**Kick-off: parcel sorting robot**

Our dealers want a sorting robot for parcel hubs that are too small for a fixed sorter. It takes one carton at a loading station, drives to a roll cage and puts the carton off sideways, to its left or right. We plan 1,000 robots a year.

**Load.** Cartons weigh up to 20 kg and measure up to 600 x 400 mm (the ISO 3394 module) by 400 mm high. They mustn't stick out past the robot. Stations and cages fix the carrying height at 1,000 mm. A carton must be off within one second.

**Floor.** Sites have a grid of printed position codes. The robot turns on the spot within 900 mm and crosses steps and dips of 4 mm. Fully loaded, it reaches 2 m/s within 3 s. It weighs at most 85 kg empty. It must notice a person ahead and stop short.

**Energy.** It uses our present dock, made for 51.8 V packs and 18 A. Four spring probes meet the robot's back, centred 89 mm above the floor: two power probes 23 mm apart, one above the other, and two pilot probes 26 mm apart, side by side. Ten minutes' charge must give 1.5 h at a mean 100 W.

**Surroundings.** Indoor halls, -20 to 50 °C, IP54.

**People.** Emergency stops, for panel holes to IEC 60947-5-1, are in reach from front and back. After a stop, one person can push the robot clear. Hands come near it at the stations, so no gap where running parts draw in may exceed 5 mm.

**Service.** Dealers' technicians change the battery and circuit boards on site with hand tools, without taking the top off.

**Making.** We have sheet-metal, welding, machining and coating shops and an assembly hall. Suppliers nearby cast, forge, extrude, mould plastics and rubber, wind springs, cut gears, spin, stamp and populate boards.

# The design

## What 20 kg at one metre does to a small base

I plan for 75 kg empty, so 95 kg or 932 N loaded. Three cases size the robot:

- **Putting a carton off.** At 2 m/s² a 400 mm high carton pushes back with 40 N at 1.2 m, which is 48 N m of roll. At the deck's edge its weight alone gives 196 N x 0.3 m = 59 N m.
- **Stopping hard while loaded.** The centre of gravity lies about 0.56 m high (estimate).
- **Crossing a 4 mm step** on small wheels.

The carton sets the deck at 600 x 500 mm. Its diagonal is about 780 mm. A base of 560 x 500 mm turns inside that, on two driven wheels in the middle.

## Choices that shape the rest

| Question | Taken | Set aside | Why it loses |
|---|---|---|---|
| Getting the carton off | cross belt | tilting tray | at a friction of 0.5 it must tip 27°, so its edge drops 136 mm below the 1,000 mm handover |
| Standing up sideways | both drive wheels on one swing axle, casters on rocking beams | four fixed casters, wheels sprung singly | casters 88 mm off centre, with 492 N on them, hold it level up to 43 N m; at 59 it heels on its springs |
| Driving the belt | servo motor inside the roller | 60 mm motor under the bed | at mid-length only about 55 mm are free inside the loop, under the bed |

## Standing on the tyres

Two aluminium rockers carry motors, gearboxes and wheels. A 40 mm square beam joins them, so the axle rises and falls but can't roll. Two springs of 2.36 N/mm, pressed from 95 to 55 mm, give 94 N each. Through the lever of 255/145, and with the axle's own weight, that puts about 220 N on each tyre. At 225 mm off centre, both together hold 440 N x 0.225 m = 99 N m.

With all 440 N on one tyre, the beam takes 220 N x 145 mm = 32 N m of torsion and twists by about 0.2 mm at the tyre.

The axle's pivot lies 145 mm ahead of the wheels and 42 mm high. Only 42/145 of the thrust is therefore added to the tyres' load or taken from it.

Each caster pair sits on a steel beam that rocks 1.3° about a 12 mm pin. If a hard stop threw all 932 N on one pair, with its wheels trailing outward, the beam would see 466 N x 90.5 mm / 209 mm³ = 202 N/mm² where two screw holes leave 34.8 x 6 mm of its waist. S355 yields at 355 N/mm², 1.8 times as much.

## Wheels: torque against need

The tyres are 150 mm across.

| | Needed | Given |
|---|---|---|
| Start empty at 1.5 m/s², 2 % rolling drag | 4.8 N m a wheel | 5.5 rated |
| Start loaded at 1 m/s² | 4.3 N m | 5.5 rated |
| Lift the leading caster pair, loaded, over 4 mm in reverse | about 296 N x 0.65 = 190 N, 7 N m a wheel | 225 N at a friction of 0.6 in reverse; 16 N m peak |
| Gearbox output bearings | 440 N | 1,200 N |

A 200 W motor at 3,000 rpm through 9:1 gives 333 rpm, or 2.6 m/s. Between the two motors' tails 62 mm stay free on the spin axis. The floor camera goes there, so turning doesn't shift its view sideways. Whether it reads the position codes at 2 m/s is to be tested.

## The belt and people's fingers

The carton needs 40 N to accelerate and about 59 N against bed friction (taking 0.3). At the roller's 33.5 mm radius that is 3.3 N m, against 4.8 rated. The belt is 420 mm wide, and the rails leave 424 mm between them.

Both ends draw in, since the belt runs both ways. At the roller, the end cover's lip stands 3.5 mm off the belt; horns on the side plates locate it. At the idler, an extruded guard hangs on the idler's shaft by two links, so its 3.5 mm hold over the whole take-up.

## One tube up, five cables inside

A steel tube, 100 x 3 mm, stands between two 6 mm discs with four gussets at each end. A hard stop with a carton at the edge bends it with about 80 N m. At the slots for its dark strips that is 80,000 / 19,800 = 4 N/mm², so strength doesn't set its size. Four 25 mm square legs carry the foot disc on the 10 mm chassis plate. The deck's frame is aluminium, which keeps mass and centre of gravity down.

At the top, the five cables end in sealed plugs inside the deck. Only the motors' leads flex, by the axle's 2° of swing.

## Stopping, pushing, charging, sealing

Each stop button has two contacts. Two channels run through both buttons to two relays in series ahead of all drives. Without power, spring brakes close: 0.64 N m x 9 / 0.075 m = 77 N a tyre. The pitching moment is then 154 N x 0.56 m = 86 N m. That is about what it takes to lift the rear casters. Once they lift, the tyres unload and the whole weight holds: 932 N x 0.176 m = 164 N m. A button at the rear lifts the brakes while it is held.

An ideal diode keeps the charging contacts dead off the dock.

Wheel housings, caster cups, a camera boot and foam strips close the base. A fan draws air through filter mats that face the floor. The deck stays open and drains, so the electric parts in it are sealed types, and its two boards are dipped in varnish.

## Pieces at 1,000 robots a year

| Pieces | Material | Process and what it asks |
|---|---|---|
| Chassis plate | S235, 10 mm | laser cut; leg seats milled, threads and dowel holes made in a jig |
| Column tube, discs, gussets | S235 | sawn and laser cut; tabs and pegs locate them for welding |
| Caster beams | S355, 6 mm | laser cut, tapped |
| Rockers, axle beam, pivot and caster blocks | 6061-T6 | milled or sawn; bores reamed |
| Cradle, side plates, deck covers | 5052-H32 | laser cut and bent |
| Pins, idler shaft | C45 | turned |
| Nip guard | 6063-T6 | extruded to section, sawn |
| Shells, panels, fascias, rails, wheel housings | PC-ABS | injection moulded; even walls and draft |
| Lenses | opal PC | injection moulded |
| Tyres | TPU | moulded onto grooved hubs |
| Caster cups, camera boot | TPE | injection moulded |
| Buffers, seals, mats | rubber, foam | die cut from sheet |
| Charging block, contacts | acetal, brass | milled, turned |

Bought: motors, gearboxes, casters, roller and driver, servo drive, 12.4 Ah battery with heater, computer, camera, 3 m laser scanner, stop buttons, fan, bearings and bushes.

## Assembly and service

Legs, spring posts and caster beams go on the chassis first. The swing axle is built on the bench and pinned in. Then come the servo drive, boards, caster bridges, computer, harnesses and battery tray. The column arrives with its cables drawn in, and the conveyor drops between flared ears on its cradle. The battery and the two shell halves go in last.

Each shell half slides on by forks and is held by two screws. Behind the front one stand the power and control boards; the two deck boards sit behind the fascias and rails. Behind the rear one, the battery slides out after two strap screws.

## Check against the brief

| Target | Verdict |
|---|---|
| 20 kg, 600 x 400 mm, no overhang | load met: 59 N m of roll at the deck's edge against 99 held; overhang not shown: a 600 mm carton fills the 600 mm deck, so any error in centring it sticks out. That error must be worked out, and the deck lengthened to cover it |
| 1,000 mm carrying height | met: deck at 920 mm + belt top at 80 mm |
| Off within 1 s | met by calculation: 0.6 m at 2 m/s² takes 0.77 s |
| Turn in 900 mm | met: about 780 mm |
| 4 mm steps and dips | axle travel 4.9 mm each way, thrust 225 against about 190 N; climbing to be tested |
| 2 m/s in 3 s | met by calculation: 2 s |
| 85 kg | not shown: 75 kg is only planned, and the pieces' masses must be added up from the model |
| Notice a person, stop short | forward, to be tested: 3 m seen, 2 m needed from 2 m/s at 1 m/s²; in reverse, missed, as nothing watches the rear |
| Dock, 1.5 h from ten minutes | contacts met: 89 mm up, the power pair 23 mm and the pilot pair 26 mm apart; running time to be tested: 18 A x 1/6 h x 51.8 V = 155 Wh against 150, which leaves only 3 % for losses and for the robot's own draw on the dock, both still to be worked out; missed in halls below about -6 °C, as the heater then takes more than the 3 W to spare, and at -20 °C its 20 W leave 1.3 h |
| IP54 | to be tested |
| -20 to 50 °C | to be tested: in a hall at 50 °C the pack comes to about 50 + 8 = 58 °C, and its cells take charge at up to 60; in frost its heater holds it at 5 °C, where the cells may not take the full 18 A |
| Stops front and back | panel holes met: 22.3 mm, to IEC 60947-5-1; reach met at the front, 953 mm up on the deck; missed at the rear, as that one is only 114 mm above the floor, so one must stoop for it. It must move up into the rear fascia, where room has to be found |
| Push clear after a stop | with charge in the battery, to be tested: 932 N x 2 % = 19 N of rolling drag plus the gearboxes' own, and a button low on the base must be held meanwhile; missed with a flat one, which must be changed first. The button must go up beside the rear stop, and a small reserve battery must feed the brakes' 24 V x 0.6 A = 14 W |
| 5 mm gaps | belt: 3.5 mm at both ends, to be tested under a pressing hand; drive wheels: missed, as the arch stands 7 mm off the tyre. A guard on the axle must follow each tyre at 3.5 mm, since the travel would open a tighter arch again; arch, housing and chassis plate must make room, and its fit in the 3 mm behind the tyre is to be checked |
| Battery and boards by hand tools | battery met; boards to be tested, since the lower screws of the two in the base lie level with the caster bridge's top and need an angled key |

Weak spots, of which I accept only the last:

- The scanner looks only forward, yet the robot backs into its dock: a second one must watch the rear, in a place still to be found. The model below has none of the changes I ask for yet, and can't be released without this scanner, the raised rear stop and brake button, the brakes' reserve battery, the wheel guards, the longer deck and the weaker spring brakes.
- The pack has a 60 W heater and cells that take charge from 0 to 60 °C. Common lithium-ion cells stop at 45 °C, and I guess the pack to be 8 K warmer than the hall, so with them charging would pause above about 37 °C; no fan cools the pack below a hall's 50 °C. The 2 K left and the heater's draw are to be tested, and so is whether the cells take the full 18 A at 5 °C: that is 18 / 12.4 = 1.5 times their capacity an hour, and many cells bear far less so near freezing. At -20 °C the heater has to lift the pack by 17 K, to 5 °C, which takes about 0.12 m² x 10 W/m²K x 17 K = 20 W. A ten-minute charge then lasts 155 / 120 = 1.3 h; 1.5 h would take 180 Wh, or twelve minutes, and the buyer must say whether that will do. The miss begins below about -6 °C, where the heater takes more than the 155 / 1.5 - 100 = 3 W to spare. A robot left switched off in such a hall first warms on the dock for about 46 minutes: 5 kg x 1 kJ/kg K x 25 K = 125 kJ, from 60 W less some 15 W lost.
- An emergency stop in reverse lifts the front casters a little, as 86 N m meet only 447 N x 0.176 m = 79 N m. This stays open: the spring brakes' torque must come down until the casters stay on the floor, worked out both loaded and empty.
- The guard's screws must be loosened to tension the belt.

design.py (build123d, millimetres) builds the pieces and their assembly, and ends with product, the parts list, where each made piece names the folder of its shop programs. Part 1 of 4:

FILE: design.py
"""Parcel sorting robot: a two-wheel base, a fixed column and a cross belt. The front faces -y, its left is +x."""
import math
from collections import namedtuple
from functools import cache

from build123d import *


UP, DOWN, LEFT, RIGHT, FRONT, BACK = (0, 0, 1), (0, 0, -1), (1, 0, 0), (-1, 0, 0), (0, -1, 0), (0, 1, 0)
SIDES, NAMES = (1, -1), ("left", "right")
PITCH = {3: 0.5, 4: 0.7, 5: 0.8, 6: 1, 8: 1.25, 10: 1.5}
CLEAR = {3: 3.4, 4: 4.5, 5: 5.5, 6: 6.6, 8: 9}  # ISO 273, medium
SINK = {4: 9.2, 5: 11.4, 6: 13.7}  # for ISO 10642 heads
CLINCH_HOLE = {3: 4.2, 4: 5.4, 5: 6.4, 6: 8.7}
STANDOFF_HOLE = {3: 4.2, 4: 7.1}
DRAFT = 1
STANDING = (Align.CENTER, Align.CENTER, Align.MIN)
LEAD = 0.5  # lead-in chamfers
G6, N7 = 0.015, 0.02  # the play of the bearings' standing inner rings, and the grip of their turning outer rings
FOAM_T, SEAL_GAP = 3, 2  # foam seals are squeezed by a third


def pair(x, y=0):
    return [(s * x, y) for s in SIDES]


def four(x, y, about=(0, 0)):
    return [(about[0] + s * x, about[1] + t * y) for s in SIDES for t in SIDES]


def polar(r, angle):
    return r * math.cos(math.radians(angle)), r * math.sin(math.radians(angle))


def bolt_circle(d, count, first=0):
    return [polar(d / 2, first + k * 360 / count) for k in range(count)]


# Base covers
BASE_R, BASE_W, SIDE_R, BLEND_R = 280, 500, 1000, 120
SKIRT_Z, BASE_H, CROWN, EDGE_R = 17, 180, 5, 12
SHELL_WALL, WALL, SEAM, SEAM_LIP = 3, 2.5, 0.4, 1
CROWN_SHIFT = 30  # the crown's peak lies so far behind a shell half's seam, for draft
ARCH_R = 82
PANEL_Z, PANEL_END, PANEL_R = (54, 161), 137, 25
WINDOW_Z, WINDOW_END = (66, 146), 158
PANEL_SCREW_Z, PANEL_SCREW_ANGLE = 61, 45
PANEL_BOSSES, PANEL_BOSS_Y = pair(60, 153), 262
LUGS, LUG_W, LUG_Z = [(0, -255), *pair(218, -146)], 12, [(19.6, 17.1), (30.2, 33)]  # inner and outer faces, under and over the chassis plate
LUG_TAPER, LUG_TIP = 12, 0.5  # the forks open to 14.5, and find the plate's edge from 2 above or below
SKIRT_SEAM = (1.2, 0.6)
LIGHT_X, LIGHT_Z, LIGHT_H = (71, 201), 122, 10
SCAN_Z, SCAN_SLOT = 91, (112, 18)
SCAN_PANE, SCAN_PANE_Y, SCAN_PANE_TILT = (106, 21, 1), -269.5, 6  # it passes infrared, and leans so that its glint misses the scanner
CREASE, CREASE_W, CREASE_DEEP = [(216, 150), (216, 106), (166, 78)], 4, 0.8
POCKET_X, POCKET_Z, POCKET, POCKET_Y = 132, 114, (86, 50), 212
BUTTON_X = (123, 153)
STOP_HOLE, BUTTON_HOLE = 22.3, 19.2  # IEC 60947-5-1 panel hole; 19 mm push buttons
CHARGE_Z, CHARGE_WINDOW = 89, (52, 40)
RATING_PLATE, RATING_Z, RATING_T = (56, 33), 134, 0.5

# Column
COLUMN_D, FOOT_D, HEAD_D, DISC_T = 100, 410, 300, 6
COLUMN_WALL, CABLE_HOLE, HEAD_HOLE, HEAD_HOLE_X = 3, 84, 44, -20
GUSSET_R, GUSSET_H, GUSSET_T, GUSSET_TOE, GUSSET_WAIST, GUSSET_TURNS = 125, 135, 4, 3, (72, 66), (45, 135, 225, 315)
GUSSET_TAB, GUSSET_TAB_R, TAB_PLAY, PEG_Z, PEG_HOLE = (16, 5), 100, 0.2, 105, 5.8  # a tab in the disc and a peg in the tube
INSERT_L, INSERT_W, INSERT_Z = 180, 6, (403, 681)
HEAD_BOLTS = bolt_circle(234, 4)
LEG_X, LEG_Y, LEG_W, LEG_END, LEG_BOLT_Z = 120, (-105, 120), 25, (28, 3), (96, 132)  # the column fits them one way round only
LEGS, SEAT_DEEP, FOOT_SEAT = [spot for y in LEG_Y for spot in pair(LEG_X, y)], 1.5, (29, 1)

# Deck; its heights count from its underside
DECK_Z, DECK_W, DECK_L, DECK_H, BELT_TOP = 920, 600, 500, 107, 80
KNEE_X, END_RISE, LIP_TOP, TRAY_T, TRAY_SEAM_X, TRAY_SEAM = 235, 13, 24, 1.5, 212, 1
GUARD_Z, GUARD_REACH, NIP_GAP = 20.5, 5.5, 3.5  # the guards end so near to the belt
HORN_PLAY, HORN_END_PLAY, GUARD_SLOT = 0.1, 1, 5.5  # the side plates' horns in the roller cover: room for its paint, room at their tips, and the length of its screws' slots
FASCIA_H, FASCIA_DEEP, FASCIA_SOLE, CORNER_R = 84, 38, 24, 4
APRON_X, APRON_Z, RAIL_END_R = (134, 195), 56, 15
LAMP_L, LAMP_Z = 256, 61.5
NUMBER_PLATE, NUMBER_Z = (88, 26, 0.5), 88
DECK_STOP_Z = 33
STOP_PROPS, STOP_NOTCH = pair(33, DECK_STOP_Z), (24, 20, 42)  # posts behind the fascia take the blow of a hand
FASCIA_SCREW_X, FASCIA_SCREW_Z, RECESS_W = 232, (44, 69), 14
RAIL_SCREW_X, RAIL_RIB_X, SHELF_Y = (-206, -150, 150, 206), (-90, -30, 30, 90), 233.5
EYE_X, EYE_PITCH = 232, 25.4  # light barriers

# Conveyor
ROLLER_D, ROLLER_L, ROLLER_X, ROLLER_SHAFT_L, ROLLER_FLATS = 67, 428, 260, 468, 17
TORQUE_ARM, TORQUE_EYE, TORQUE_ANGLE = (40, 16, 4), 34, 215
IDLER_D, IDLER_X, IDLER_WALL, IDLER_END_L, IDLER_PLUG, IDLER_SEAT = 50, -263, 3, 36, 15, 45
IDLER_STEP_D, IDLER_STEP_L = 45, 3.5  # beside the belt the idler is turned down, so that it clears the fascias' ends over the whole take-up
IDLER_BEARING, IDLER_SHAFT_D, IDLER_SHAFT_L, TENSION_Y = (12, 32, 10), 17, 468, 228  # 6201, sealed (2RS) and greased for life
BELT_W, BELT_T, GUIDE_Y, GUIDE = 420, 1.5, -190, (6, 3.5)
BED_TOP = BELT_TOP - BELT_T
ROLLER_Z, IDLER_Z = BED_TOP - ROLLER_D / 2, BED_TOP - IDLER_D / 2
FRAME_W, PLATE_T, PLATE_FOOT, SHELF_Z, SHELF_X, SHELF_W = 434, 3, 12, 87, 256, 26
PLATE_END, PLATE_SNIPE, CABLE_NOTCH, SOLE_X, SOLE_W, SOLE_TAB = 288, 12, (72, 50), 104, 40, (16, 3.5)
TAKE_UP = (10, 9)  # outward and inward: the belt's path is 1230 as drawn, which stretches it by 0.3 %, and can be set from 1212 to 1250
THRUST_X, THRUST, THRUST_BOLTS, TENSION_D, TENSION_L, TENSION_TIP = -218, (12, 40, 16), [(0, 13), (0, -13)], 5, 60, 0.8
NIP_ANGLE, NIP_BODY, NIP_DEEP, NIP_BOLTS, LINK_EYE = 40, (-24, 19), 38.5, [(0, -34.5), (14, -34.5)], 22  # from the idler's axis; the guard's face lies so many degrees under it
IDLER_FLOAT = 0.6  # the shaft's shoulders lie so much closer than the housing's, so that neither tolerances nor cold preload the bearings
ELBOW, ELBOW_LEADS = (16, 11, 4), (-2.6, 3.7)  # at the roller's rear end: diameter, length and the flat from which its two cables leave
BED_L, BED_T, BED_EDGE, BED_GAP = 468, 4, 214, 9
CROSS_X, CROSS, CROSS_BOLT_PITCH = 100, (12, 45), 20
CROSS_Z = BED_TOP - BED_T - CROSS[1] / 2
BED_SCREW_Y, STRIP_SCREW_Y, CARRIER_SCREW_Y = (-165, 10, 185), -204, (0, 120)
CARRIER_T, DRIVER, DRIVER_Y, DRIVER_BOLTS = 1.5, (147, 155, 42), 60, four(60, 65)
CRADLE_T, CRADLE_R, CRADLE = 4, 5, (460, 448)
EAR_X, EAR_W, EAR_TOP, EAR_PLAY, EAR_FLARE, EAR_BOLT_PITCH, EAR_BOLT_Z = 177, 62, 44, 0.4, (16, 20), 34, 28
TRAY_BOLTS, END_BOLTS = four(182, 182), four(222, 215)
COVER_X, COVER_H, COVER_Y, COVER_WALL, COVER_FLANGE = (-56, 14), (9.3, 7), 214, 1.6, (9, 2.2)  # its roof slopes with the belt, 5 under it
COVER_BOLTS = four((COVER_X[1] - COVER_X[0] + COVER_FLANGE[0]) / 2, 175, (sum(COVER_X) / 2, 0))
Riser = namedtuple("Riser", "d port head edge side")  # a cable up the column: its port in the foot, its x in the head and at the cover's end, and which end
RISERS = {"Roller power": Riser(6.9, (-22, -14), -31, -44, 1), "Deck stop": Riser(4.8, (-10, -14), -15, -14, -1), "Roller data": Riser(3.5, (4, -14), -20, -28, 1),
          "Rear deck": Riser(3.9, (14, -14), -10, -12, 1), "Front deck": Riser(3.9, (24, -14), -25, -40, -1)}
DECK_BOARD, DECK_BOARD_HOLES, DECK_BOARD_OFF = (280, 20), [(-114, 0), (0, 0), (114, 0)], 14
PARCEL = (250, 250, 240)

# Chassis
CHASSIS_Z, CHASSIS_T, CHASSIS_INSET = 20, 10, SHELL_WALL + SEAL_GAP
FLOOR_Z = CHASSIS_Z + CHASSIS_T
CASTER_X, CASTER_Y, CASTER_D, CASTER_H, CASTER_TRAIL, CASTER_BOLTS, CASTER_WELL = 88, 192, 50, 70, 16, 22, 94
CASTER_BEAM, CASTER_WAIST, CASTER_BUFFER, CASTER_BUFFER_X = (264, 64, 6), (70, 48), (10, 40, 2), 125
CASTER_PIN_Z, CASTER_BLOCK, CASTER_BLOCK_BOLTS = 56, (40, 36, 25), four(13.5, 10)
YOKE_T, YOKE_W, YOKE_H, YOKE_PLAY, YOKE_BOLTS = 5, 68, 38, 0.3, pair(25)
BRIDGE_T, BRIDGE_W, BRIDGE_GAP, BRIDGE_LEG, BRIDGE_END, BRIDGE_BOLTS = 4, 64, 5, 139, 168, four(158.5, 14)
BRACKET_T, SHELL_BRACKET_W, SHELL_BOLT_R = 2, 18, 257
CAMERA, CAMERA_Z, CAMERA_FOOT_BOLTS, CAMERA_BOLTS = (50, 50, 42), 63, pair(14, -41), pair(18, 84)
SCANNER_Y, SCANNER_PLANE, SCANNER_LEG, SCANNER_FOOT_BOLTS, SCANNER_BOLTS = -246, 47, 30, pair(40), pair(20)
CHARGE_Y, CHARGE_T, CHARGE_BLOCK, CHARGE_CUP, CHARGE_FOOT_BOLTS, CHARGE_BOLTS = 252, 4, (68, 46, 21), (44, 36, 5), pair(22, 233), pair(28)
POWER_PINS, PILOT_PINS, POWER_PIN, PILOT_PIN = [(0, 11.5), (0, -11.5)], pair(13), (11, 8, 4), (8, 6, 3)  # head, shank, thread
BATTERY, BATTERY_Y, BATTERY_POSTS, BATTERY_POST_L = (206, 196, 52), 102, [*pair(75, -42), *pair(112, 144)], 85  # it slides out to the rear, over the charging socket
BATTERY_TRAY_T, BATTERY_LIP, BATTERY_HOOK, BATTERY_PLAY, STRAP_W, PAD, PAD_X = 1.5, 26, 12, 0.5, 24, (34, 20, FOAM_T), 78
SERVO, SERVO_Y, SERVO_BOLTS = (148, 94, 32), -98, four(80, 38)
RESISTOR, RESISTOR_AT, RESISTOR_BOLTS = (40, 60, 7), (66, 56), [(0, 36), (0, -36)]
COMPUTER, COMPUTER_BOLTS, AERIAL_X = (92, 54, 60), pair(52), 37
E_TRAY_X, E_TRAY_Z, E_TRAY_T, E_NOTCH = 192, (70, 171), 3, (46, 83)  # the boards stand upright behind the front shell
BOARD, BOARD_T, BOARD_HOLES, BOARD_OFF, BOARD_X, BOARD_Z = (140, 90), 1.6, [*four(65, 40), (0, 40), (0, -40)], 10, 120, 125
DRAIN_AT = (-66, 80)
CAMERA_VIEW, RING_LIGHT_D, BOOT_T, BOOT_FLANGE, BOOT_BEAD = 72, 46, 1.4, 82, 44.6  # the ring light stretches the bead by 3 %
FAN, FAN_HUB, FAN_BOLTS, VENT_D, VENTS = (80, 80, 25), 34, four(35.75, 35.75), 76, [(0, 120), *pair(135)]  # 80 mm fan frame; the inlet under the battery, an outlet under each gearbox
GRILLE, GRILLE_SLOT, GRILLE_PITCH, MAT_D, MAT_T = (82, 82, 1), 7, 9, VENT_D + 0.5, 6
LINER_T, HOUSING_X, HOUSING_RIM, HOUSING_BOLTS, SPLASH_RING = 2, 204, 9, [(226, -95), (226, 95)], (100, 1.5)

# Wheel drive; lengths count outward along the axle from the wheel's middle
WHEEL_D, WHEEL_W, WHEEL_X, CAP_D = 150, 32, 225, 118
AXLE_Z = WHEEL_D / 2
TREAD, RIM_GROOVE, RIM_GROOVE_Z, HUB_BOSS, HUB_WELL = 6.5, (5, 1.5), (-8, 8), 32, 28
CAP_T, CAP_BOLTS, END_WASHER = 3.5, bolt_circle(42, 3, 30), (24, 5.5, 4)
# A beam ties both rockers into one swing axle. It rises and falls but can't roll, so the tyres hold the robot up sideways, 450 apart.
# Each pair of casters sits on a beam that rocks about a pin in its middle. So the casters can't heel the robot, and both tyres keep equal loads on an uneven floor.
# Its pivot lies low and far ahead, so that only 42 / 145 of the thrust is added to the wheels' load or taken from it.
ROCKER_Z, ROCKER_T, ROCKER_ARM, PIVOT_H, ROCKER_R, ROCKER_EYE, ROCKER_TAIL, ROCKER_WEB, ROCKER_BOSS = -52, 30, 145, 42, 38, 10.5, 8, 10, (68, 5)
BEAM_W, BEAM_Y, BEAM_BOLT, POST_Y = 40, 56, 10, 110
ROCKER_X = WHEEL_X + ROCKER_Z + ROCKER_T / 2
GEAR_Z = ROCKER_Z + ROCKER_T - ROCKER_WEB
GEAR_L, GEAR_PILOT, GEAR_BOLTS, RATIO = 62, 40, bolt_circle(52, 4, 45), 9  # size 60 planetary output flange
SHAFT_D, OUTPUT_D, OUTPUT_Z, KEY_W = 14, 16, (GEAR_Z + 5, GEAR_Z + 35), 5  # DIN 6885 key
MOTOR_Z = GEAR_Z - GEAR_L
MOTOR_W, MOTOR_PILOT, MOTOR_BOLTS, MOTOR_L, BRAKE_L, ENCODER_L = 60, 50, bolt_circle(70, 4, 45), 60, 24, 16  # 60 mm servo flange
PIN_D, BUSH_D, BUSH_L, BUSH_COLLAR, PIVOT_PLAY = 12, 14, 12, 1, 0.2
PIVOT_BLOCK, PIVOT_ENDS, PIVOT_BOLT_Y, PIVOT_DOWEL_Y = (30, 25), (-13, 65), (26, 45), (13, 58)
PIVOT_X = ROCKER_X - ROCKER_T / 2 - BUSH_COLLAR - PIVOT_PLAY - PIVOT_BLOCK[0] / 2
TRAVEL, TAIL_TRAVEL, BUFFER, POST_FLATS, ROD_D, SPRING_D, SPRING_WIRE, SPRING_L, SPRING_FREE = 5, 9, (18, 6), 19, 10, 26, 2.5, 55, 95
POST_SHOULDER = AXLE_Z - ROCKER_TAIL - TAIL_TRAVEL - BUFFER[1]
SPRING_Z = AXLE_Z + ROCKER_TAIL
ROD_L, SPRING_CAP_T = 140, 4


# ---------------------------------------------------------------- sketches and holes

def outline(points, plane=Plane.XY):
    """A closed sketch through (u, v) corners; a third number rounds that corner, or chamfers it if negative."""
    corners = [Vector(*p[:2]) for p in points]
    if sum(a.cross(b).Z for a, b in zip(corners, corners[1:] + corners[:1])) < 0:
        return outline(points[::-1], plane)
    turns = []
    for k, (p, c) in enumerate(zip(points, corners)):
        size = p[2] if len(p) > 2 else 0
        a, b = (corners[k - 1] - c).normalized(), (corners[(k + 1) % len(points)] - c).normalized()
        half = math.radians(a.get_angle(b)) / 2
        if size > 0:
            back = size / math.tan(half)
            turns.append([c + a * back, c + (a + b).normalized() * (size / math.sin(half) - size), c + b * back])
        else:
            turns.append([c - a * size, c - b * size] if size else [c])
    edges = []
    for turn, following in zip(turns, turns[1:] + turns[:1]):
        if len(turn) > 1:
            edges.append((Edge.make_three_point_arc if len(turn) == 3 else Edge.make_line)(*turn))
        if (following[0] - turn[-1]).length > 1e-6:
            edges.append(Edge.make_line(turn[-1], following[0]))
    return plane * Face(Wire(edges))


def mirrored(half):
    """The corners of a symmetric outline from those of its one half."""
    return [*half, *[(-p[0], *p[1:]) for p in half[::-1]]]


def oblong(u0, u1, v0, v1, r=0):
    return [(u0, v0, r), (u1, v0, r), (u1, v1, r), (u0, v1, r)]


def centred(w, h, r=0, about=(0, 0)):
    return oblong(about[0] - w / 2, about[0] + w / 2, about[1] - h / 2, about[1] + h / 2, r)


def section(points):
    """Half the section of a round piece, as (radius, z)."""
    return outline(points, Plane.XZ)


def folded(path, t, r, plane):
    """The section of bent sheet of thickness t along its middle line, with inside radius r."""
    points = [Vector(*p) for p in path]
    ways = [(b - a).normalized() for a, b in zip(points, points[1:])]
    skins = []
    for side in SIDES:
        skin = []
        for p, a, b in zip(points, ways[:1] + ways, ways + ways[-1:]):
            q = p + Vector(UP).cross(a + b) * (side * t / 2 / (1 + a.dot(b)))
            turn = a.cross(b).Z * side
            skin.append((q.X, q.Y, 0 if abs(turn) < 1e-9 else r if turn > 0 else r + t))
        skins += skin[::side]
    return outline(skins, plane)


def facing_front(y):
    """The plane at y on which x and z are drawn; it extrudes toward the front."""
    return Plane.XZ.offset(-y)


def at(point, way=UP):
    """The place at a point whose z axis runs along a way."""
    return Plane(point, z_dir=way).location


Drilling = namedtuple("Drilling", "at along d depth kind blind sink", defaults=("plain", False, 0))


def drillings(spots, z, *sizes, way=DOWN, **words):
    """Holes at (x, y) spots of the face at z. Kinds: plain, tap (d is the thread) and ream."""
    return [Drilling((x, y, z), way, *sizes, **words) for x, y in spots]


def pilot(hole):
    """Diameter and full depth of the drill that goes ahead of a hole's tap or reamer."""
    if hole.kind == "tap":
        return round(hole.d - PITCH[hole.d] + 0.01, 1), hole.depth + 3 * PITCH[hole.d]
    return (round(hole.d - 0.21, 1), hole.depth + 1) if hole.kind == "ream" else (hole.d, hole.depth)


def bores(holes, jig=False):
    """What the drills, taps and countersinks take away. In a jig the reamer goes as deep as the drill."""
    cuts = []
    for hole in holes:
        r, (d, deep) = hole.d / 2, pilot(hole)
        if jig and hole.kind == "ream":
            d = hole.d
        mouth = [(hole.sink / 2, 0.5), (hole.sink / 2, 0), (r, r - hole.sink / 2)] if hole.sink else [(r, 0.5)]
        end = [(r, -hole.depth), (d / 2, -hole.depth), (d / 2, -deep), (0, -deep - 0.3 * d)] if hole.blind else [(r, -hole.depth - 0.5), (0, -hole.depth - 0.5)]
        cuts.append(at(hole.at, -Vector(hole.along)) * Solid.revolve(section([(0, 0.5), *mouth, *dict.fromkeys(end)]), 360, Axis.Z))
    return cuts


# ---------------------------------------------------------------- base covers

@cache
def base_plan(inset):
    """The base from above: round ends, blended into flatter sides at the wheels."""
    side, hub = SIDE_R - BASE_W / 2, BASE_R - BLEND_R
    turn = math.degrees(math.acos(((SIDE_R - BLEND_R) ** 2 - side ** 2 - hub ** 2) / (2 * side * hub)))
    cx, cy = polar(hub, turn)
    ax, ay = polar(BASE_R - inset, turn)
    dx, dy = polar(BLEND_R - inset, math.degrees(math.atan2(cy, cx + side)))
    bx, by = cx + dx, cy + dy
    with BuildSketch() as plan:
        with BuildLine():
            for s in SIDES:
                ThreePointArc((-s * ax, s * ay), (0, s * (BASE_R - inset)), (s * ax, s * ay))
                RadiusArc((s * ax, s * ay), (s * bx, s * by), BLEND_R - inset)
                ThreePointArc((s * bx, s * by), (s * (BASE_W / 2 - inset), 0), (s * bx, -s * by))
                RadiusArc((s * bx, -s * by), (s * ax, -s * ay), BLEND_R - inset)
        make_face()
    return plan.sketch


@cache
def base_skin(inset):
    """The base as one solid, of which a shell takes the front half: upright wall, crowned top and rounded edge."""
    slope = CROWN / (BASE_R - FOOT_D / 2)
    peak, reach = BASE_H + slope * (FOOT_D + CROWN_SHIFT) / 2 - inset, BASE_R + 2 * CROWN_SHIFT
    with BuildPart() as skin:
        extrude(base_plan(inset), peak + 5, dir=UP, both=True)
        add(Pos(0, CROWN_SHIFT) * Solid.revolve(section([(0, -60 - inset), (reach, -60 - inset), (reach, peak - slope * reach), (0, peak)]), 360, Axis.Z), mode=Mode.INTERSECT)
        fillet([e for e in skin.edges() if e.bounding_box().min.Z > BASE_H - 20 and e.bounding_box().max.Z < BASE_H], EDGE_R - inset)
    return skin.part


@cache
def band(outer, inner):
    """The layer of the base's wall between two depths."""
    with BuildPart() as layer:
        extrude(base_plan(outer), BASE_H, dir=UP)
        extrude(base_plan(inner), BASE_H, dir=UP, mode=Mode.SUBTRACT)
    return layer.part


def wrap(z, end, r, grow=0):
    """The room that a panel takes, seen from the side; it opens to the front by the mould's draft."""
    reach = BASE_R + 10
    lean = (reach - end) * math.tan(math.radians(0.6))
    with BuildPart() as room:
        extrude(outline([(-reach, z[0] - grow), (grow - end, z[0] + lean - grow, 3 + grow), (grow - end, z[1] - lean + grow, r + grow), (-reach, z[1] + grow)], Plane.YZ), BASE_W, both=True)
    return room.part


PANEL_WAYS = [(*polar(1, -90 + s * PANEL_SCREW_ANGLE), 0) for s in SIDES]
PANEL_HOLES = [Drilling((BASE_R * x, BASE_R * y, PANEL_SCREW_Z), (-x, -y, 0), 5, WALL) for x, y, _ in PANEL_WAYS]
SHELL_HOLES = [Drilling(((BASE_R - WALL) * x, (BASE_R - WALL) * y, PANEL_SCREW_Z), (-x, -y, 0), 5, WALL) for x, y, _ in PANEL_WAYS]


def wheel_arches(grow=0):
    with BuildPart() as arches:
        with BuildSketch(Plane.YZ):
            with Locations((0, AXLE_Z)):
                Circle(ARCH_R + grow)
            Rectangle(2 * (ARCH_R + grow), 2 * AXLE_Z)
        extrude(amount=BASE_W, both=True)
    return arches.part


def seam_room(inset, wide):
    """The room behind the lips of the seam between the two shell halves, from the arches' seals upward."""
    return base_skin(inset) & Solid.make_box(2 * BASE_W, wide, BASE_H, Plane((-BASE_W, -wide / 2, AXLE_Z + ARCH_R + HOUSING_RIM)))


def make_shell_half(drilled=True):
    with BuildPart() as shell:
        add(base_skin(0))
        add(base_skin(SHELL_WALL), mode=Mode.SUBTRACT)
        extrude(outline(oblong(-BASE_R - 10, -SEAM / 2, SKIRT_Z, BASE_H + 20), Plane.YZ), BASE_W, both=True, mode=Mode.INTERSECT)
        Cylinder(FOOT_D / 2 + SEAL_GAP, 3 * BASE_H, mode=Mode.SUBTRACT)
        add(wheel_arches(), mode=Mode.SUBTRACT)
        add(seam_room(SEAM_LIP, SEAL_GAP), mode=Mode.SUBTRACT)  # rebate for the seal
        add(wrap(PANEL_Z, PANEL_END, PANEL_R, WALL) & band(1, 2 * WALL))  # ledge behind the panel
        add(wrap(PANEL_Z, PANEL_END, PANEL_R) & band(-5, WALL), mode=Mode.SUBTRACT)
        add(wrap(WINDOW_Z, WINDOW_END, 10), mode=Mode.SUBTRACT)
        extrude(outline(mirrored([(SKIRT_SEAM[0] / 2 + 0.2, -BASE_R - 1), (SKIRT_SEAM[0] / 2 - 0.1, SKIRT_SEAM[1] - BASE_R)])), PANEL_Z[0] + 1, mode=Mode.SUBTRACT)  # seam down the skirt's middle
        lean = math.tan(math.radians(DRAFT / 2))
        for x, y in LUGS:  # forks that slide onto the chassis plate's edge, so that the two screws in sight free the shell
            lug = Solid.extrude(outline([(x - LUG_W / 2 - 3, -BASE_R - 10), (x + LUG_W / 2 + 3, -BASE_R - 10), (x + LUG_W / 2, y, 2), (x - LUG_W / 2, y, 2)]), (0, 0, PANEL_Z[0]))
            for inner, outer in LUG_Z:
                s = math.copysign(1, outer - inner)
                tip = outer - s * 20 * lean
                prong = [(y - 70, inner - s * 50 * lean), (y - LUG_TAPER, inner + s * (20 - LUG_TAPER) * lean), (y, tip - s * LUG_TIP), (y, tip), (y - 70, outer + s * 50 * lean)]
                add(lug & Solid.extrude(outline(prong, Plane.YZ.offset(x - LUG_W)), (2 * LUG_W, 0, 0)) & band(1, 60))
        for x, z in PANEL_BOSSES:  # cups for the panel's bosses
            add((at((x, 2 - PANEL_BOSS_Y, z), FRONT) * Solid.make_cone(5.8, 6.4, 20)) & band(WALL + 1, 40))
            with Locations(at((x, -PANEL_BOSS_Y, z), FRONT)):
                Cone(3.7, 4.3, 20, align=STANDING, mode=Mode.SUBTRACT)
                Cylinder(CLEAR[3] / 2, 6, mode=Mode.SUBTRACT)
        if drilled:
            add(bores(SHELL_HOLES), mode=Mode.SUBTRACT)
    return shell.part


@cache
def panel_blank():
    """What the front and the rear panel share: the curved skin and two screw bosses."""
    with BuildPart() as panel:
        add(wrap(PANEL_Z, PANEL_END, PANEL_R, -SEAM) & band(0, WALL))
        for x, z in PANEL_BOSSES:
            add((at((x, -PANEL_BOSS_Y, z), FRONT) * Solid.make_cone(3.1, 3.45, 20)) & band(1, 40))
            with Locations(at((x, -PANEL_BOSS_Y, z), FRONT)):
                Cone(1.18, 1.08, 9, align=STANDING, mode=Mode.SUBTRACT)
    return panel.part


def light_bar(grow, side=1):
    """The room of one of the base's lights, through the whole wall."""
    with BuildPart() as bar:
        with BuildSketch(facing_front(-170)):
            with Locations((side * sum(LIGHT_X) / 2, LIGHT_Z)):
                SlotOverall(LIGHT_X[1] - LIGHT_X[0] + 2 * grow + 1, LIGHT_H + 2 * grow + 1)
        extrude(amount=120, taper=0.6)
    return bar.part


def scan_funnel(grow):
    """The scanner's slot, which widens outward."""
    w, h = SCAN_SLOT
    return Solid.make_loft([outline(centred(w + 2 * grow + more, h + 2 * grow + more / 12, 3 + grow, (0, SCAN_Z)), facing_front(y)).outer_wire() for y, more in ((-268, -18), (-282, 24))], ruled=True)


SCAN_SEAT = Plane((0, SCAN_PANE_Y, SCAN_Z), x_dir=LEFT, z_dir=(0, *polar(1, -SCAN_PANE_TILT)))


def pane(wide, high, t):
    with BuildPart() as sheet:
        extrude(outline(centred(wide, high, 4)), t)
    return sheet.part


def make_scanner_pane():
    return pane(*SCAN_PANE)


def make_front_panel(drilled=True):
    (x0, z0), (x1, z1), (x2, z2) = CREASE
    with BuildPart() as panel:
        add(panel_blank())
        add(scan_funnel(2) & band(1, 40))
        add(scan_funnel(0), mode=Mode.SUBTRACT)
        extrude(outline(centred(SCAN_PANE[0] + 4, SCAN_PANE[1] + 4), SCAN_SEAT), 5, mode=Mode.SUBTRACT)  # seat of the pane
        for s in SIDES:
            add(light_bar(0, s), mode=Mode.SUBTRACT)
            crease = folded([(s * x0, z0), (s * x1, z1), (s * x2, z2)], CREASE_W, 10, facing_front(-150))
            add(Solid.extrude(crease, (0, -100, 0)) & band(-2, CREASE_DEEP), mode=Mode.SUBTRACT)
        if drilled:
            add(bores(PANEL_HOLES), mode=Mode.SUBTRACT)
    return panel.part


def switch_pocket(side, grow):
    with BuildPart() as pocket:
        extrude(outline(centred(POCKET[0] + 2 * grow, POCKET[1] + 2 * grow, 5 + grow, (side * POCKET_X, POCKET_Z)), facing_front(grow - POCKET_Y)), 70, taper=-DRAFT)
    return pocket.part


def make_rear_panel(drilled=True):
    """Drawn facing the front, like the shell half that it is turned round with."""
    with BuildPart() as panel:
        add(panel_blank())
        for s in SIDES:
            add(switch_pocket(s, WALL) & band(1, 100))
            add(switch_pocket(s, 0), mode=Mode.SUBTRACT)
        with BuildSketch(facing_front(-POCKET_Y)):
            with Locations((-POCKET_X, POCKET_Z)):
                Circle(STOP_HOLE / 2)
            with Locations([(x, POCKET_Z) for x in BUTTON_X]):
                Circle(BUTTON_HOLE / 2)
        extrude(amount=-WALL - 1, mode=Mode.SUBTRACT)
        collar = centred(*(size + 2 * WALL for size in CHARGE_WINDOW), 5 + WALL, (0, CHARGE_Z))  # bears on the charging socket's seal
        add(Solid.extrude_taper(outline(collar, facing_front(-CHARGE_Y - CHARGE_BLOCK[2] - SEAL_GAP)), (0, -6, 0), -DRAFT) & band(1, 40))
        extrude(outline(centred(*CHARGE_WINDOW, 5, (0, CHARGE_Z)), facing_front(10 - BASE_R)), 12, taper=-DRAFT, mode=Mode.SUBTRACT)
        if drilled:
            add(bores(PANEL_HOLES), mode=Mode.SUBTRACT)
    return panel.part


LENS_BACK = WALL + 2


def make_base_lens():
    """The left one; turned over, it is the right one."""
    with BuildPart() as lens:
        add(light_bar(3) & band(WALL + 0.05, LENS_BACK))
        add(light_bar(-0.2) & band(0.3, WALL + 1))
    return lens.part


def make_rating_plate():
    half = math.degrees(RATING_PLATE[0] / 2 / (BASE_R + RATING_T / 2))
    with BuildPart() as plate:
        revolve(outline(oblong(BASE_R, BASE_R + RATING_T, -RATING_PLATE[1] / 2, RATING_PLATE[1] / 2), Plane.XZ).rotate(Axis.Z, 90 - half), Axis.Z, 2 * half)
    return plate.part


CAP_TOP, HUB_R = WHEEL_W / 2 + CAP_T, WHEEL_D / 2 - TREAD
RIM_GROOVES = [oblong(HUB_R - RIM_GROOVE[1], HUB_R + 1, z - RIM_GROOVE[0] / 2, z + RIM_GROOVE[0] / 2) for z in RIM_GROOVE_Z]


def make_hub_cap():
    r, seat = CAP_D / 2, WHEEL_W / 2
    with BuildPart() as cap:
        revolve(section([(0, seat), (1.8, seat), (2, CAP_TOP - WALL),  # the gate's stub stands free in the hub's well
                         (13, CAP_TOP - WALL), (15, seat), (27, seat), (30, CAP_TOP - WALL), (44, CAP_TOP - WALL), (r - WALL, seat + 0.1), (r, seat + 0.1),
                         (r - 0.2, CAP_TOP - 1.2, 1.5), (44, CAP_TOP, 40), (0, CAP_TOP)]), Axis.Z)
        add(bores(drillings(CAP_BOLTS, CAP_TOP, CLEAR[4], CAP_T, sink=SINK[4])), mode=Mode.SUBTRACT)
    return cap.part


def make_tyre():
    with BuildPart() as tyre:
        revolve(section([(HUB_R, -WHEEL_W / 2), (WHEEL_D / 2 - 0.3, -WHEEL_W / 2, 3), (WHEEL_D / 2, 0), (WHEEL_D / 2 - 0.3, WHEEL_W / 2, 3), (HUB_R, WHEEL_W / 2)]), Axis.Z)
        for groove in RIM_GROOVES:
            revolve(section(groove), Axis.Z)
    return tyre.part


# ---------------------------------------------------------------- column, MIG welded

HEAD_Z = DECK_Z + TRAY_T - DISC_T
TUBE_L = HEAD_Z - BASE_H
LEG_Z = FLOOR_Z - SEAT_DEEP
LEG_L = BASE_H - DISC_T + FOOT_SEAT[1] - LEG_Z
LEG_HOLES = [Drilling((0, 0, 0), UP, 8, 19, "tap", True), Drilling((0, 0, LEG_L), DOWN, 6, 18, "tap", True)]
LEG_SIDE_HOLES = [Drilling((0, -LEG_W / 2, z - LEG_Z), BACK, 5, 10, "tap", True) for z in LEG_BOLT_Z]
PEG_HOLES = [Drilling((*polar(COLUMN_D / 2, turn), z), (*polar(-1, turn), 0), PEG_HOLE, COLUMN_WALL) for z in (PEG_Z, TUBE_L - PEG_Z) for turn in GUSSET_TURNS]
FOOT_HOLES = drillings(LEGS, DISC_T, CLEAR[6], DISC_T, sink=SINK[6])  # for flush screws


def make_column_tube():
    with BuildPart() as tube:
        with BuildSketch():
            Circle(COLUMN_D / 2)
            Circle(COLUMN_D / 2 - COLUMN_WALL, mode=Mode.SUBTRACT)
        extrude(amount=TUBE_L)
        with BuildSketch(Plane.XZ):
            with Locations([(0, z - BASE_H) for z in INSERT_Z]):
                SlotOverall(INSERT_L, INSERT_W, rotation=90)
        extrude(amount=COLUMN_D, both=True, mode=Mode.SUBTRACT)
        add(bores(PEG_HOLES), mode=Mode.SUBTRACT)
    return tube.part


def make_column_insert():
    with BuildPart() as insert:
        with BuildSketch():
            SlotOverall(INSERT_L - 0.8, INSERT_W - 0.2)
        extrude(amount=COLUMN_WALL)
    return insert.part


def washer(d, bore, t):
    with BuildPart() as ring:
        with BuildSketch():
            Circle(d / 2)
            Circle(bore / 2, mode=Mode.SUBTRACT)
        extrude(amount=t)
    return ring.part


def column_disc(d, hole, hole_x):
    """The gussets' tabs and pegs centre it on the tube, square it, and clock it to the other disc."""
    with BuildPart() as disc:
        with BuildSketch():
            Circle(d / 2)
            with Locations((hole_x, 0)):
                Circle(hole / 2, mode=Mode.SUBTRACT)
            with PolarLocations(GUSSET_TAB_R, len(GUSSET_TURNS), GUSSET_TURNS[0]):
                Rectangle(GUSSET_TAB[0] + 4 * TAB_PLAY, GUSSET_T + TAB_PLAY, mode=Mode.SUBTRACT)
        extrude(amount=DISC_T)
    return disc.part


def make_foot_disc(machined=True):
    with BuildPart() as disc:
        add(column_disc(FOOT_D, CABLE_HOLE, 0))
        if machined:
            with Locations(LEGS):
                Cylinder(FOOT_SEAT[0] / 2, 2 * FOOT_SEAT[1], mode=Mode.SUBTRACT)
            add(bores(FOOT_HOLES), mode=Mode.SUBTRACT)
    return disc.part


def make_head_disc():
    with BuildPart() as disc:
        add(column_disc(HEAD_D, HEAD_HOLE, HEAD_HOLE_X))
        with Locations(HEAD_BOLTS):
            Hole(3.5)
    return disc.part


def make_gusset():
    reach = GUSSET_R - COLUMN_D / 2
    with BuildPart() as gusset:
        with BuildSketch():
            with BuildLine():
                Polyline((GUSSET_TOE, GUSSET_H), (0, GUSSET_H), (0, 4), (4, 0), (reach, 0), (reach, GUSSET_TOE))  # the snipe clears the tube's seam
                ThreePointArc((reach, GUSSET_TOE), (GUSSET_WAIST[0] - COLUMN_D / 2, GUSSET_WAIST[1]), (GUSSET_TOE, GUSSET_H))
            make_face()
            add(outline(centred(GUSSET_TAB[0], 2 * GUSSET_TAB[1], -1, (GUSSET_TAB_R - COLUMN_D / 2, 0))))
            add(outline(centred(2 * COLUMN_WALL, GUSSET_T, -LEAD, (0, PEG_Z))))
        extrude(amount=GUSSET_T / 2, both=True)
    return gusset.part


LEG_SPIGOT = [(LEG_END[0] / 2, 0, -LEAD), (LEG_END[0] / 2, LEG_END[1]), (LEG_W, LEG_END[1])]


def make_column_leg():
    with BuildPart() as leg:
        Box(LEG_W, LEG_W, LEG_L, align=STANDING)
        revolve(section([(0, 0), *LEG_SPIGOT, *[(r, LEG_L - z, *edge) for r, z, *edge in LEG_SPIGOT[::-1]], (0, LEG_L)]), Axis.Z, mode=Mode.INTERSECT)
        add(bores(LEG_HOLES + LEG_SIDE_HOLES), mode=Mode.SUBTRACT)
    return leg.part


# ---------------------------------------------------------------- deck covers

@cache
def fascia_body(inset, past=0):
    """A fascia as one solid, open at the top; its face lies at y = 0."""
    i = inset - past * math.tan(math.radians(DRAFT))
    with BuildPart() as body:
        extrude(outline(mirrored([(KNEE_X, i, 20 - inset), (DECK_W / 2 - i, END_RISE + 0.82 * i, 6 - inset), (DECK_W / 2 - i, 150 + inset)]), facing_front(FASCIA_DEEP + past)), FASCIA_DEEP + past - inset, taper=DRAFT)
        fillet([e for e in body.edges().group_by(Axis.Y)[0] if e.center().Z < 140], CORNER_R - inset)
    return body.part


def screw_recess(side, grow):
    with BuildPart() as recess:
        with BuildSketch(facing_front(WALL + grow)):
            with Locations((side * FASCIA_SCREW_X, sum(FASCIA_SCREW_Z) / 2)):
                SlotCenterToCenter(FASCIA_SCREW_Z[1] - FASCIA_SCREW_Z[0], RECESS_W + 2 * grow, rotation=90)
        extrude(amount=WALL + 1)
    return recess.part


@cache
def make_rear_fascia():
    with BuildPart() as fascia:
        add(fascia_body(0))
        add(fascia_body(WALL, 1), mode=Mode.SUBTRACT)
        extrude(outline(mirrored([(APRON_X[0], APRON_Z), (APRON_X[1], FASCIA_H), (DECK_W, FASCIA_H), (DECK_W, 170)]), facing_front(-1)), -50, mode=Mode.SUBTRACT)
        extrude(outline([(FASCIA_SOLE, -5), (50, -5), (50, LIP_TOP + 1.5), (FASCIA_SOLE, LIP_TOP + 0.5)], Plane.YZ), DECK_W, both=True, mode=Mode.SUBTRACT)  # step for the undertray
        for s in SIDES:
            add(screw_recess(s, WALL))
            add(screw_recess(s, 0), mode=Mode.SUBTRACT)
        with BuildSketch(Plane.XZ):
            with Locations([spot for z in FASCIA_SCREW_Z for spot in pair(FASCIA_SCREW_X, z)]):
                SlotOverall(CLEAR[4] + 1.5, CLEAR[4])  # the plastic grows more than the frame
        extrude(amount=-10, mode=Mode.SUBTRACT)
    return fascia.part


def make_front_fascia():
    with BuildPart() as fascia:
        add(make_rear_fascia())
        with Locations(at((0, 0, DECK_STOP_Z), FRONT)):
            Hole(STOP_HOLE / 2)
    return fascia.part


@cache
def rail_body(inset):
    """A rail as one solid, drawn on down to z = 0; its face lies at y = 0 on the fascia's top."""
    i = inset - FASCIA_H * math.tan(math.radians(DRAFT))
    with BuildPart() as body:
        extrude(outline(oblong(i - DECK_W / 2, DECK_W / 2 - i, i, FASCIA_DEEP - i)), DECK_H - inset, taper=DRAFT)
        fillet(body.edges().group_by(Axis.Z)[-1].sort_by(SortBy.LENGTH)[:2], RAIL_END_R - inset)
        fillet([e for e in body.edges() if e.center().Z > 1 and abs(e.center().Y - FASCIA_DEEP / 2) > 5], CORNER_R - inset)
    return body.part


def make_rail():
    sole, boss_y = FASCIA_H + SEAM, DECK_L / 2 - SHELF_Y
    with BuildPart() as rail:
        add(rail_body(0))
        add(rail_body(WALL), mode=Mode.SUBTRACT)
        extrude(outline(oblong(WALL + 1, 60, -1, sole), Plane.YZ), DECK_W, both=True, mode=Mode.SUBTRACT)
        lamp_top = LAMP_Z + LIGHT_H / 2 + 0.2
        extrude(outline(mirrored([(LAMP_L / 2 + 0.2, lamp_top, 3), (LAMP_L / 2 + 0.5, APRON_Z + SEAM), (APRON_X[0], APRON_Z + SEAM), (APRON_X[1], sole), (DECK_W, sole), (DECK_W, -1)]), facing_front(-5)), -12, mode=Mode.SUBTRACT)
        for s in SIDES:  # windows of the light barriers
            extrude(outline([(s * EYE_X - 9, sole - 1), (s * EYE_X + 9, sole - 1), (s * EYE_X + 8, SHELF_Z + 11, 2), (s * EYE_X - 8, SHELF_Z + 11, 2)], facing_front(FASCIA_DEEP + 2)), 8, mode=Mode.SUBTRACT)
        for x in RAIL_RIB_X + RAIL_SCREW_X:  # ribs
            extrude(outline([(x - 0.6, SHELF_Z + 8), (x + 0.6, SHELF_Z + 8), (x + 0.8, DECK_H - 1.8), (x - 0.8, DECK_H - 1.8)], facing_front(FASCIA_DEEP - 2)), FASCIA_DEEP - 4)
        for x in RAIL_SCREW_X:  # screw bosses
            with Locations((x, boss_y, SHELF_Z)):
                Cone(3.5, 3.8, DECK_H - SHELF_Z - 1, align=STANDING)
                Cone(1.42, 1.25, DECK_H - SHELF_Z - WALL - 1, align=STANDING, mode=Mode.SUBTRACT)
    return rail.part


LAMP_FLANGE_Y = 2.3


def make_deck_lens():
    with BuildPart() as lens:
        extrude(outline(oblong(-LAMP_L / 2 - 4, LAMP_L / 2 + 4, -LIGHT_H / 2 - 0.2, LIGHT_H / 2 + 4, 2), facing_front(LAMP_FLANGE_Y + 1.5)), 1.5, taper=DRAFT)
        extrude(outline(centred(LAMP_L, LIGHT_H, 3), facing_front(LAMP_FLANGE_Y)), 2.7, taper=DRAFT)
    return lens.part


def make_number_plate():
    return pane(*NUMBER_PLATE)


TRAY_L = DECK_L - 2 * FASCIA_SOLE - 1


def make_undertray():
    with BuildPart() as tray:
        extrude(outline(centred(2 * TRAY_SEAM_X - TRAY_SEAM, TRAY_L, 1)), TRAY_T)
        Hole(HEAD_D / 2 + 1.5)
        with Locations(TRAY_BOLTS):
            Hole(CLEAR[4] / 2)
    return tray.part


def end_cover(side, lip):
    mid, end = TRAY_T / 2, (DECK_W - TRAY_T) / 2
    path = [(TRAY_SEAM_X + TRAY_SEAM / 2, mid), (KNEE_X, mid), (end, END_RISE + mid), *[(end - reach, z) for reach, z in lip]]
    with BuildPart() as cover:
        extrude(folded([(side * x, z) for x, z in path], TRAY_T, 2, Plane.XZ), TRAY_L / 2, both=True)
        with Locations([(x, y) for x, y in END_BOLTS if x * side > 0]):
            Hole(CLEAR[4] / 2)
    return cover.part


def make_roller_cover():
    """Its lip guards the roller's nip. It is pushed home on the side plates' horns, and then screwed on."""
    with BuildPart() as cover:
        add(end_cover(1, [(0, GUARD_Z), (GUARD_REACH, GUARD_Z + GUARD_REACH)]))
        with BuildSketch():
            with Locations(END_BOLTS[:2]):
                SlotOverall(GUARD_SLOT, CLEAR[4])
        extrude(amount=TRAY_T, mode=Mode.SUBTRACT)
    return cover.part


def make_idler_cover():
    return end_cover(-1, [(0, LIP_TOP)])


def belt_path(grow):
    """The belt's way round both rollers, so far out from their skins."""
    big, small = ROLLER_D / 2 + grow, IDLER_D / 2 + grow
    dive = 270 - 2 * math.degrees(math.atan2(IDLER_Z - ROLLER_Z, ROLLER_X - IDLER_X))
    on_roller = lambda angle: Vector(ROLLER_X, ROLLER_Z) + Vector(*polar(big, angle))
    on_idler = lambda angle: Vector(IDLER_X, IDLER_Z) + Vector(*polar(small, angle))
    with BuildSketch(Plane.XZ) as path:
        with BuildLine():
            ThreePointArc(on_roller(dive), on_roller(0), on_roller(90))
            Line(on_roller(90), on_idler(90))
            ThreePointArc(on_idler(90), on_idler(180), on_idler(dive))
            Line(on_idler(dive), on_roller(dive))
        make_face()
    return path.sketch


def make_belt():
    with BuildPart() as belt:
        extrude(belt_path(BELT_T) - belt_path(0), BELT_W / 2, both=True)
        extrude(Pos(0, GUIDE_Y, 0) * (belt_path(0.5) - belt_path(-GUIDE[1])), GUIDE[0] / 2, both=True)  # guide strip
    return belt.part


def make_parcel():
    with BuildPart() as parcel:
        Box(*PARCEL, align=STANDING)
        fillet(parcel.edges(), 4)
    return parcel.part


# ---------------------------------------------------------------- chassis

def shifted(spots, dx, dy):
    return [(x + dx, y + dy) for x, y in spots]


BRIDGE_SPOTS, YOKE_SPOTS = ([spot for s in SIDES for spot in shifted(bolts, 0, -s * CASTER_Y)] for bolts in (BRIDGE_BOLTS, YOKE_BOLTS))
VENT_SPOTS = [spot for vent in VENTS for spot in shifted(FAN_BOLTS, *vent)]
HOUSING_SPOTS = [(s * x, y) for s in SIDES for x, y in HOUSING_BOLTS]
BRACKET_TURNS = [end + s * PANEL_SCREW_ANGLE for end in (0, 180) for s in SIDES]
BRACKET_SPOTS = [*CAMERA_FOOT_BOLTS, *shifted(SCANNER_FOOT_BOLTS, 0, SCANNER_Y), *[polar(SHELL_BOLT_R, turn - 90) for turn in BRACKET_TURNS]]
SERVO_SPOTS, RESISTOR_SPOTS = shifted(SERVO_BOLTS, 0, SERVO_Y), shifted(RESISTOR_BOLTS, *RESISTOR_AT)
PIVOT_SPOTS, DOWEL_SPOTS = ([spot for y in places for spot in pair(PIVOT_X, y - ROCKER_ARM)] for places in (PIVOT_BOLT_Y, PIVOT_DOWEL_Y))
POST_SPOTS = pair(ROCKER_X, POST_Y)
LEG_SEATS, LEG_CLEAR = [centred(LEG_W + 0.3, LEG_W + 0.3, 6, spot) for spot in LEGS], 10
CHASSIS_HOLES = [*drillings([*HOUSING_SPOTS, *SERVO_SPOTS, *RESISTOR_SPOTS, *VENT_SPOTS, DRAIN_AT], CHASSIS_T, 4, CHASSIS_T, "tap"),
                 *drillings([*BRACKET_SPOTS, *CHARGE_FOOT_BOLTS, *BATTERY_POSTS], CHASSIS_T, 5, CHASSIS_T, "tap"),
                 *drillings(BRIDGE_SPOTS + YOKE_SPOTS, CHASSIS_T, 6, CHASSIS_T, "tap"),
                 *drillings(POST_SPOTS, CHASSIS_T, ROD_D, CHASSIS_T, "tap"),
                 *drillings(DOWEL_SPOTS, CHASSIS_T, 5.98, CHASSIS_T, "ream")]  # tight on m6 dowels

def make_chassis_plate(machined=True):
    with BuildPart() as plate:
        with BuildSketch():
            add(base_plan(CHASSIS_INSET))
            with Locations(pair(HOUSING_X + LINER_T - 0.5 + WHEEL_W)):
                RectangleRounded(2 * WHEEL_W, WHEEL_D - 14, 8, mode=Mode.SUBTRACT)
            with Locations(four(CASTER_X, CASTER_Y)):
                Circle(CASTER_WELL / 2, mode=Mode.SUBTRACT)
            Circle(CAMERA_VIEW / 2, mode=Mode.SUBTRACT)
            with Locations(VENTS):
                Circle(VENT_D / 2, mode=Mode.SUBTRACT)
            with Locations(LEGS):
                Circle(LEG_CLEAR / 2, mode=Mode.SUBTRACT)
            with Locations(PIVOT_SPOTS):
                Circle(CLEAR[8] / 2, mode=Mode.SUBTRACT)
        extrude(amount=CHASSIS_T)
        if machined:
            for seat in LEG_SEATS:
                extrude(outline(seat, Plane.XY.offset(CHASSIS_T)), -SEAT_DEEP, mode=Mode.SUBTRACT)
            add(bores(CHASSIS_HOLES), mode=Mode.SUBTRACT)
    return plate.part


BOOT_TOP = CAMERA_Z - CHASSIS_Z - 0.2
BOOT_INSIDE = [(CAMERA_VIEW / 2 - 1, -BOOT_T), (RING_LIGHT_D / 2 + 0.3, CHASSIS_T), (RING_LIGHT_D / 2, BOOT_TOP - 5), (BOOT_BEAD / 2, BOOT_TOP - 2.8), (BOOT_BEAD / 2, BOOT_TOP - LEAD)]


def make_camera_boot():
    """Grips the sealed camera's ring light, and shuts the base round it. The camera sees the floor through no pane that could mirror its lamp."""
    (waist, low), (neck, _) = BOOT_INSIDE[1:3]
    return turned([*BOOT_INSIDE, (BOOT_BEAD / 2 + LEAD, BOOT_TOP), (neck + BOOT_T, BOOT_TOP), (waist + BOOT_T, low + 0.6), (CAMERA_VIEW / 2 - 0.4, 0), (BOOT_FLANGE / 2, 0), (BOOT_FLANGE / 2, -BOOT_T)])


def make_vent_grille():
    with BuildPart() as grille:
        with BuildSketch():
            RectangleRounded(*GRILLE[:2], 6)
            for k in range(-4, 4):
                x = (k + 0.5) * GRILLE_PITCH
                with Locations((x, 0)):
                    SlotCenterToCenter(math.sqrt((VENT_D - GRILLE_SLOT) ** 2 - (2 * x) ** 2), GRILLE_SLOT, rotation=90, mode=Mode.SUBTRACT)
            with Locations(FAN_BOLTS):
                Circle(CLEAR[4] / 2, mode=Mode.SUBTRACT)
        extrude(amount=GRILLE[2])
    return grille.part


def make_filter_mat():
    """Open-cell foam against dust and splashes. It comes off with its grille, to be washed."""
    with BuildPart() as mat:
        Cylinder(MAT_D / 2, MAT_T, align=STANDING)
    return mat.part


def wheel_room(grow):
    """The inside of the left wheel's housing, grown into its wall."""
    back, r, deep = HOUSING_X + LINER_T - grow, ARCH_R + grow, BASE_W / 2 - HOUSING_X
    flank, level = [(back, r, 1 + grow), (back + deep, r + deep * math.tan(math.radians(DRAFT)))], Plane.XY.offset(AXLE_Z)
    half = outline([(back, 0), *flank, (back + deep, 0)], level)
    with BuildPart() as room:
        add(Solid.revolve(half, 180, Axis(level.origin, LEFT)))
        extrude(outline([*flank, *[(x, -y, *more) for x, y, *more in flank[::-1]]], level), -AXLE_Z - 20)
    return room.part


HOUSING_EAR_T = 3
HOUSING_HOLES = drillings(HOUSING_BOLTS, FLOOR_Z + HOUSING_EAR_T, 5, HOUSING_EAR_T)


def make_wheel_housing(drilled=True):
    """Shuts the wheel's arch off from the inside of the base."""
    x, y = HOUSING_BOLTS[1]
    with BuildPart() as housing:
        add(wheel_room(LINER_T))
        add(wheel_arches(HOUSING_RIM) & band(0, CHASSIS_INSET + LINER_T))  # rim for the seal
        extrude(outline([(x - 9, -y - 7, 4), (BASE_W / 2, -y - 8), (BASE_W / 2, y + 8), (x - 9, y + 7, 4)], Plane.XY.offset(FLOOR_Z)), HOUSING_EAR_T)
        add(wheel_room(0), mode=Mode.SUBTRACT)
        extrude(Pos(0, 0, FLOOR_Z) * base_plan(CHASSIS_INSET), BASE_H, dir=UP, mode=Mode.INTERSECT)
        split(bisect_by=Plane.YZ)
        with BuildSketch(Plane.YZ):
            with Locations((0, AXLE_Z)):
                SlotCenterToCenter(2 * TRAVEL + 1, ROCKER_BOSS[0] + 4, rotation=90)
        extrude(amount=BASE_W, mode=Mode.SUBTRACT)
        if drilled:
            add(bores(HOUSING_HOLES), mode=Mode.SUBTRACT)
    return housing.part


def make_splash_ring():
    """Rides on the rocker's boss, and covers its slot in the housing."""
    return washer(SPLASH_RING[0], ROCKER_BOSS[0], SPLASH_RING[1])


CUP_H, CUP_R, CUP_LIP = CASTER_H - CHASSIS_Z - CHASSIS_T / 2, CASTER_WELL / 2 - 1.2, (1.7, 5, 1)  # the lip's flare, height and thickness


def make_caster_cup():
    """Drawn downward from its top, whose window grips the caster's plate. It rides with the beam, and its lip wipes the well in the chassis plate."""
    lean, (flare, high, thin) = CUP_H * math.tan(math.radians(DRAFT)), CUP_LIP
    with BuildPart() as cup:
        revolve(section([(0, 0), (CUP_R - lean, 0, 3), (CUP_R, high - CUP_H), (CUP_R + flare, -CUP_H), (CUP_R + flare - thin, -CUP_H), (CUP_R - LINER_T, high - CUP_H),
                         (CUP_R - LINER_T - lean, -LINER_T, 1), (0, -LINER_T)]), Axis.Z)
        extrude(outline(CASTER_PLATE), -LINER_T, mode=Mode.SUBTRACT)
    return cup.part


CASTER_PLATE, CASTER_BEAM_TOP = centred(60, 60, 6), CASTER_H + CASTER_BEAM[2]
BRIDGE_TOP = CASTER_BEAM_TOP + BRIDGE_GAP + BRIDGE_T - FLOOR_Z
CASTER_SPOTS = [spot for x, y in pair(CASTER_X) for spot in four(CASTER_BOLTS, CASTER_BOLTS, (x, y))]
CASTER_BEAM_HOLES = drillings(CASTER_SPOTS, CASTER_BEAM[2], 6, CASTER_BEAM[2], "tap")
WAIST_NOTCHES = [centred(CASTER_WAIST[0], 20, 6, (0, s * (CASTER_WAIST[1] / 2 + 10))) for s in SIDES]  # room for the scanner, the charging socket and the pin's clip
BRIDGE_HOLES = drillings(COMPUTER_BOLTS, BRIDGE_TOP, 4, BRIDGE_T, "tap")


def make_caster_beam(drilled=True):
    with BuildPart() as beam:
        extrude(outline(centred(*CASTER_BEAM[:2], 8)), CASTER_BEAM[2])
        for notch in WAIST_NOTCHES:
            extrude(outline(notch), CASTER_BEAM[2], mode=Mode.SUBTRACT)
        with Locations(CASTER_BLOCK_BOLTS):
            Hole(CLEAR[6] / 2)
        if drilled:
            add(bores(CASTER_BEAM_HOLES), mode=Mode.SUBTRACT)
    return beam.part


CASTER_BLOCK_HOLES = [*drillings(CASTER_BLOCK_BOLTS, 0, 6, 13, "tap", True), Drilling((0, -CASTER_BLOCK[1] / 2, CASTER_PIN_Z - CASTER_H), BACK, BUSH_D, CASTER_BLOCK[1], "ream", sink=BUSH_D + 2 * LEAD)]


def make_caster_block():
    """Hangs under the beam's middle, and takes two bushes."""
    with BuildPart() as block:
        extrude(outline(centred(*CASTER_BLOCK[:2])), -CASTER_BLOCK[2])
        add(bores(CASTER_BLOCK_HOLES), mode=Mode.SUBTRACT)
    return block.part


YOKE_GRIP = CASTER_BLOCK[1] + 2 * (BUSH_COLLAR + YOKE_PLAY + YOKE_T)
YOKE_BORE = Drilling((0, -YOKE_GRIP / 2, CASTER_PIN_Z - FLOOR_Z), BACK, PIN_D, YOKE_GRIP, "ream", sink=PIN_D + 2 * LEAD)


def make_caster_yoke(drilled=True):
    cheek = (YOKE_GRIP - YOKE_T) / 2
    with BuildPart() as yoke:
        extrude(folded(mirrored([(-cheek, YOKE_H), (-cheek, YOKE_T / 2)]), YOKE_T, YOKE_T, Plane.YZ), YOKE_W / 2, both=True)
        fillet(yoke.edges().filter_by(Axis.Y).group_by(Axis.Z)[-1], 12)
        with Locations(YOKE_BOLTS):
            Hole(CLEAR[6] / 2)
        if drilled:
            add(bores([YOKE_BORE]), mode=Mode.SUBTRACT)
    return yoke.part


CASTER_BUFFER_OUTLINE = centred(*CASTER_BUFFER[:2], 2)


def make_caster_buffer():
    with BuildPart() as buffer:
        extrude(outline(CASTER_BUFFER_OUTLINE), CASTER_BUFFER[2])
    return buffer.part


def make_caster_bridge(drilled=True):
    """Spans a caster beam, and ends its travel. The front one carries the computer."""
    mid = BRIDGE_T / 2
    with BuildPart() as bridge:
        extrude(folded(mirrored([(-BRIDGE_END, mid), (-BRIDGE_LEG, mid), (-BRIDGE_LEG, BRIDGE_TOP - mid)]), BRIDGE_T, BRIDGE_T, Plane.XZ), BRIDGE_W / 2, both=True)
        fillet([e for e in bridge.edges().filter_by(Axis.Z) if abs(e.center().X) > BRIDGE_END - 1], 14)
        for notch in WAIST_NOTCHES:
            extrude(outline(notch), BRIDGE_TOP, mode=Mode.SUBTRACT)
        with Locations(BRIDGE_BOLTS):
            Hole(4)
        if drilled:
            add(bores(BRIDGE_HOLES), mode=Mode.SUBTRACT)
    return bridge.part


CAMERA_WALL = -CAMERA[1] / 2 - BRACKET_T
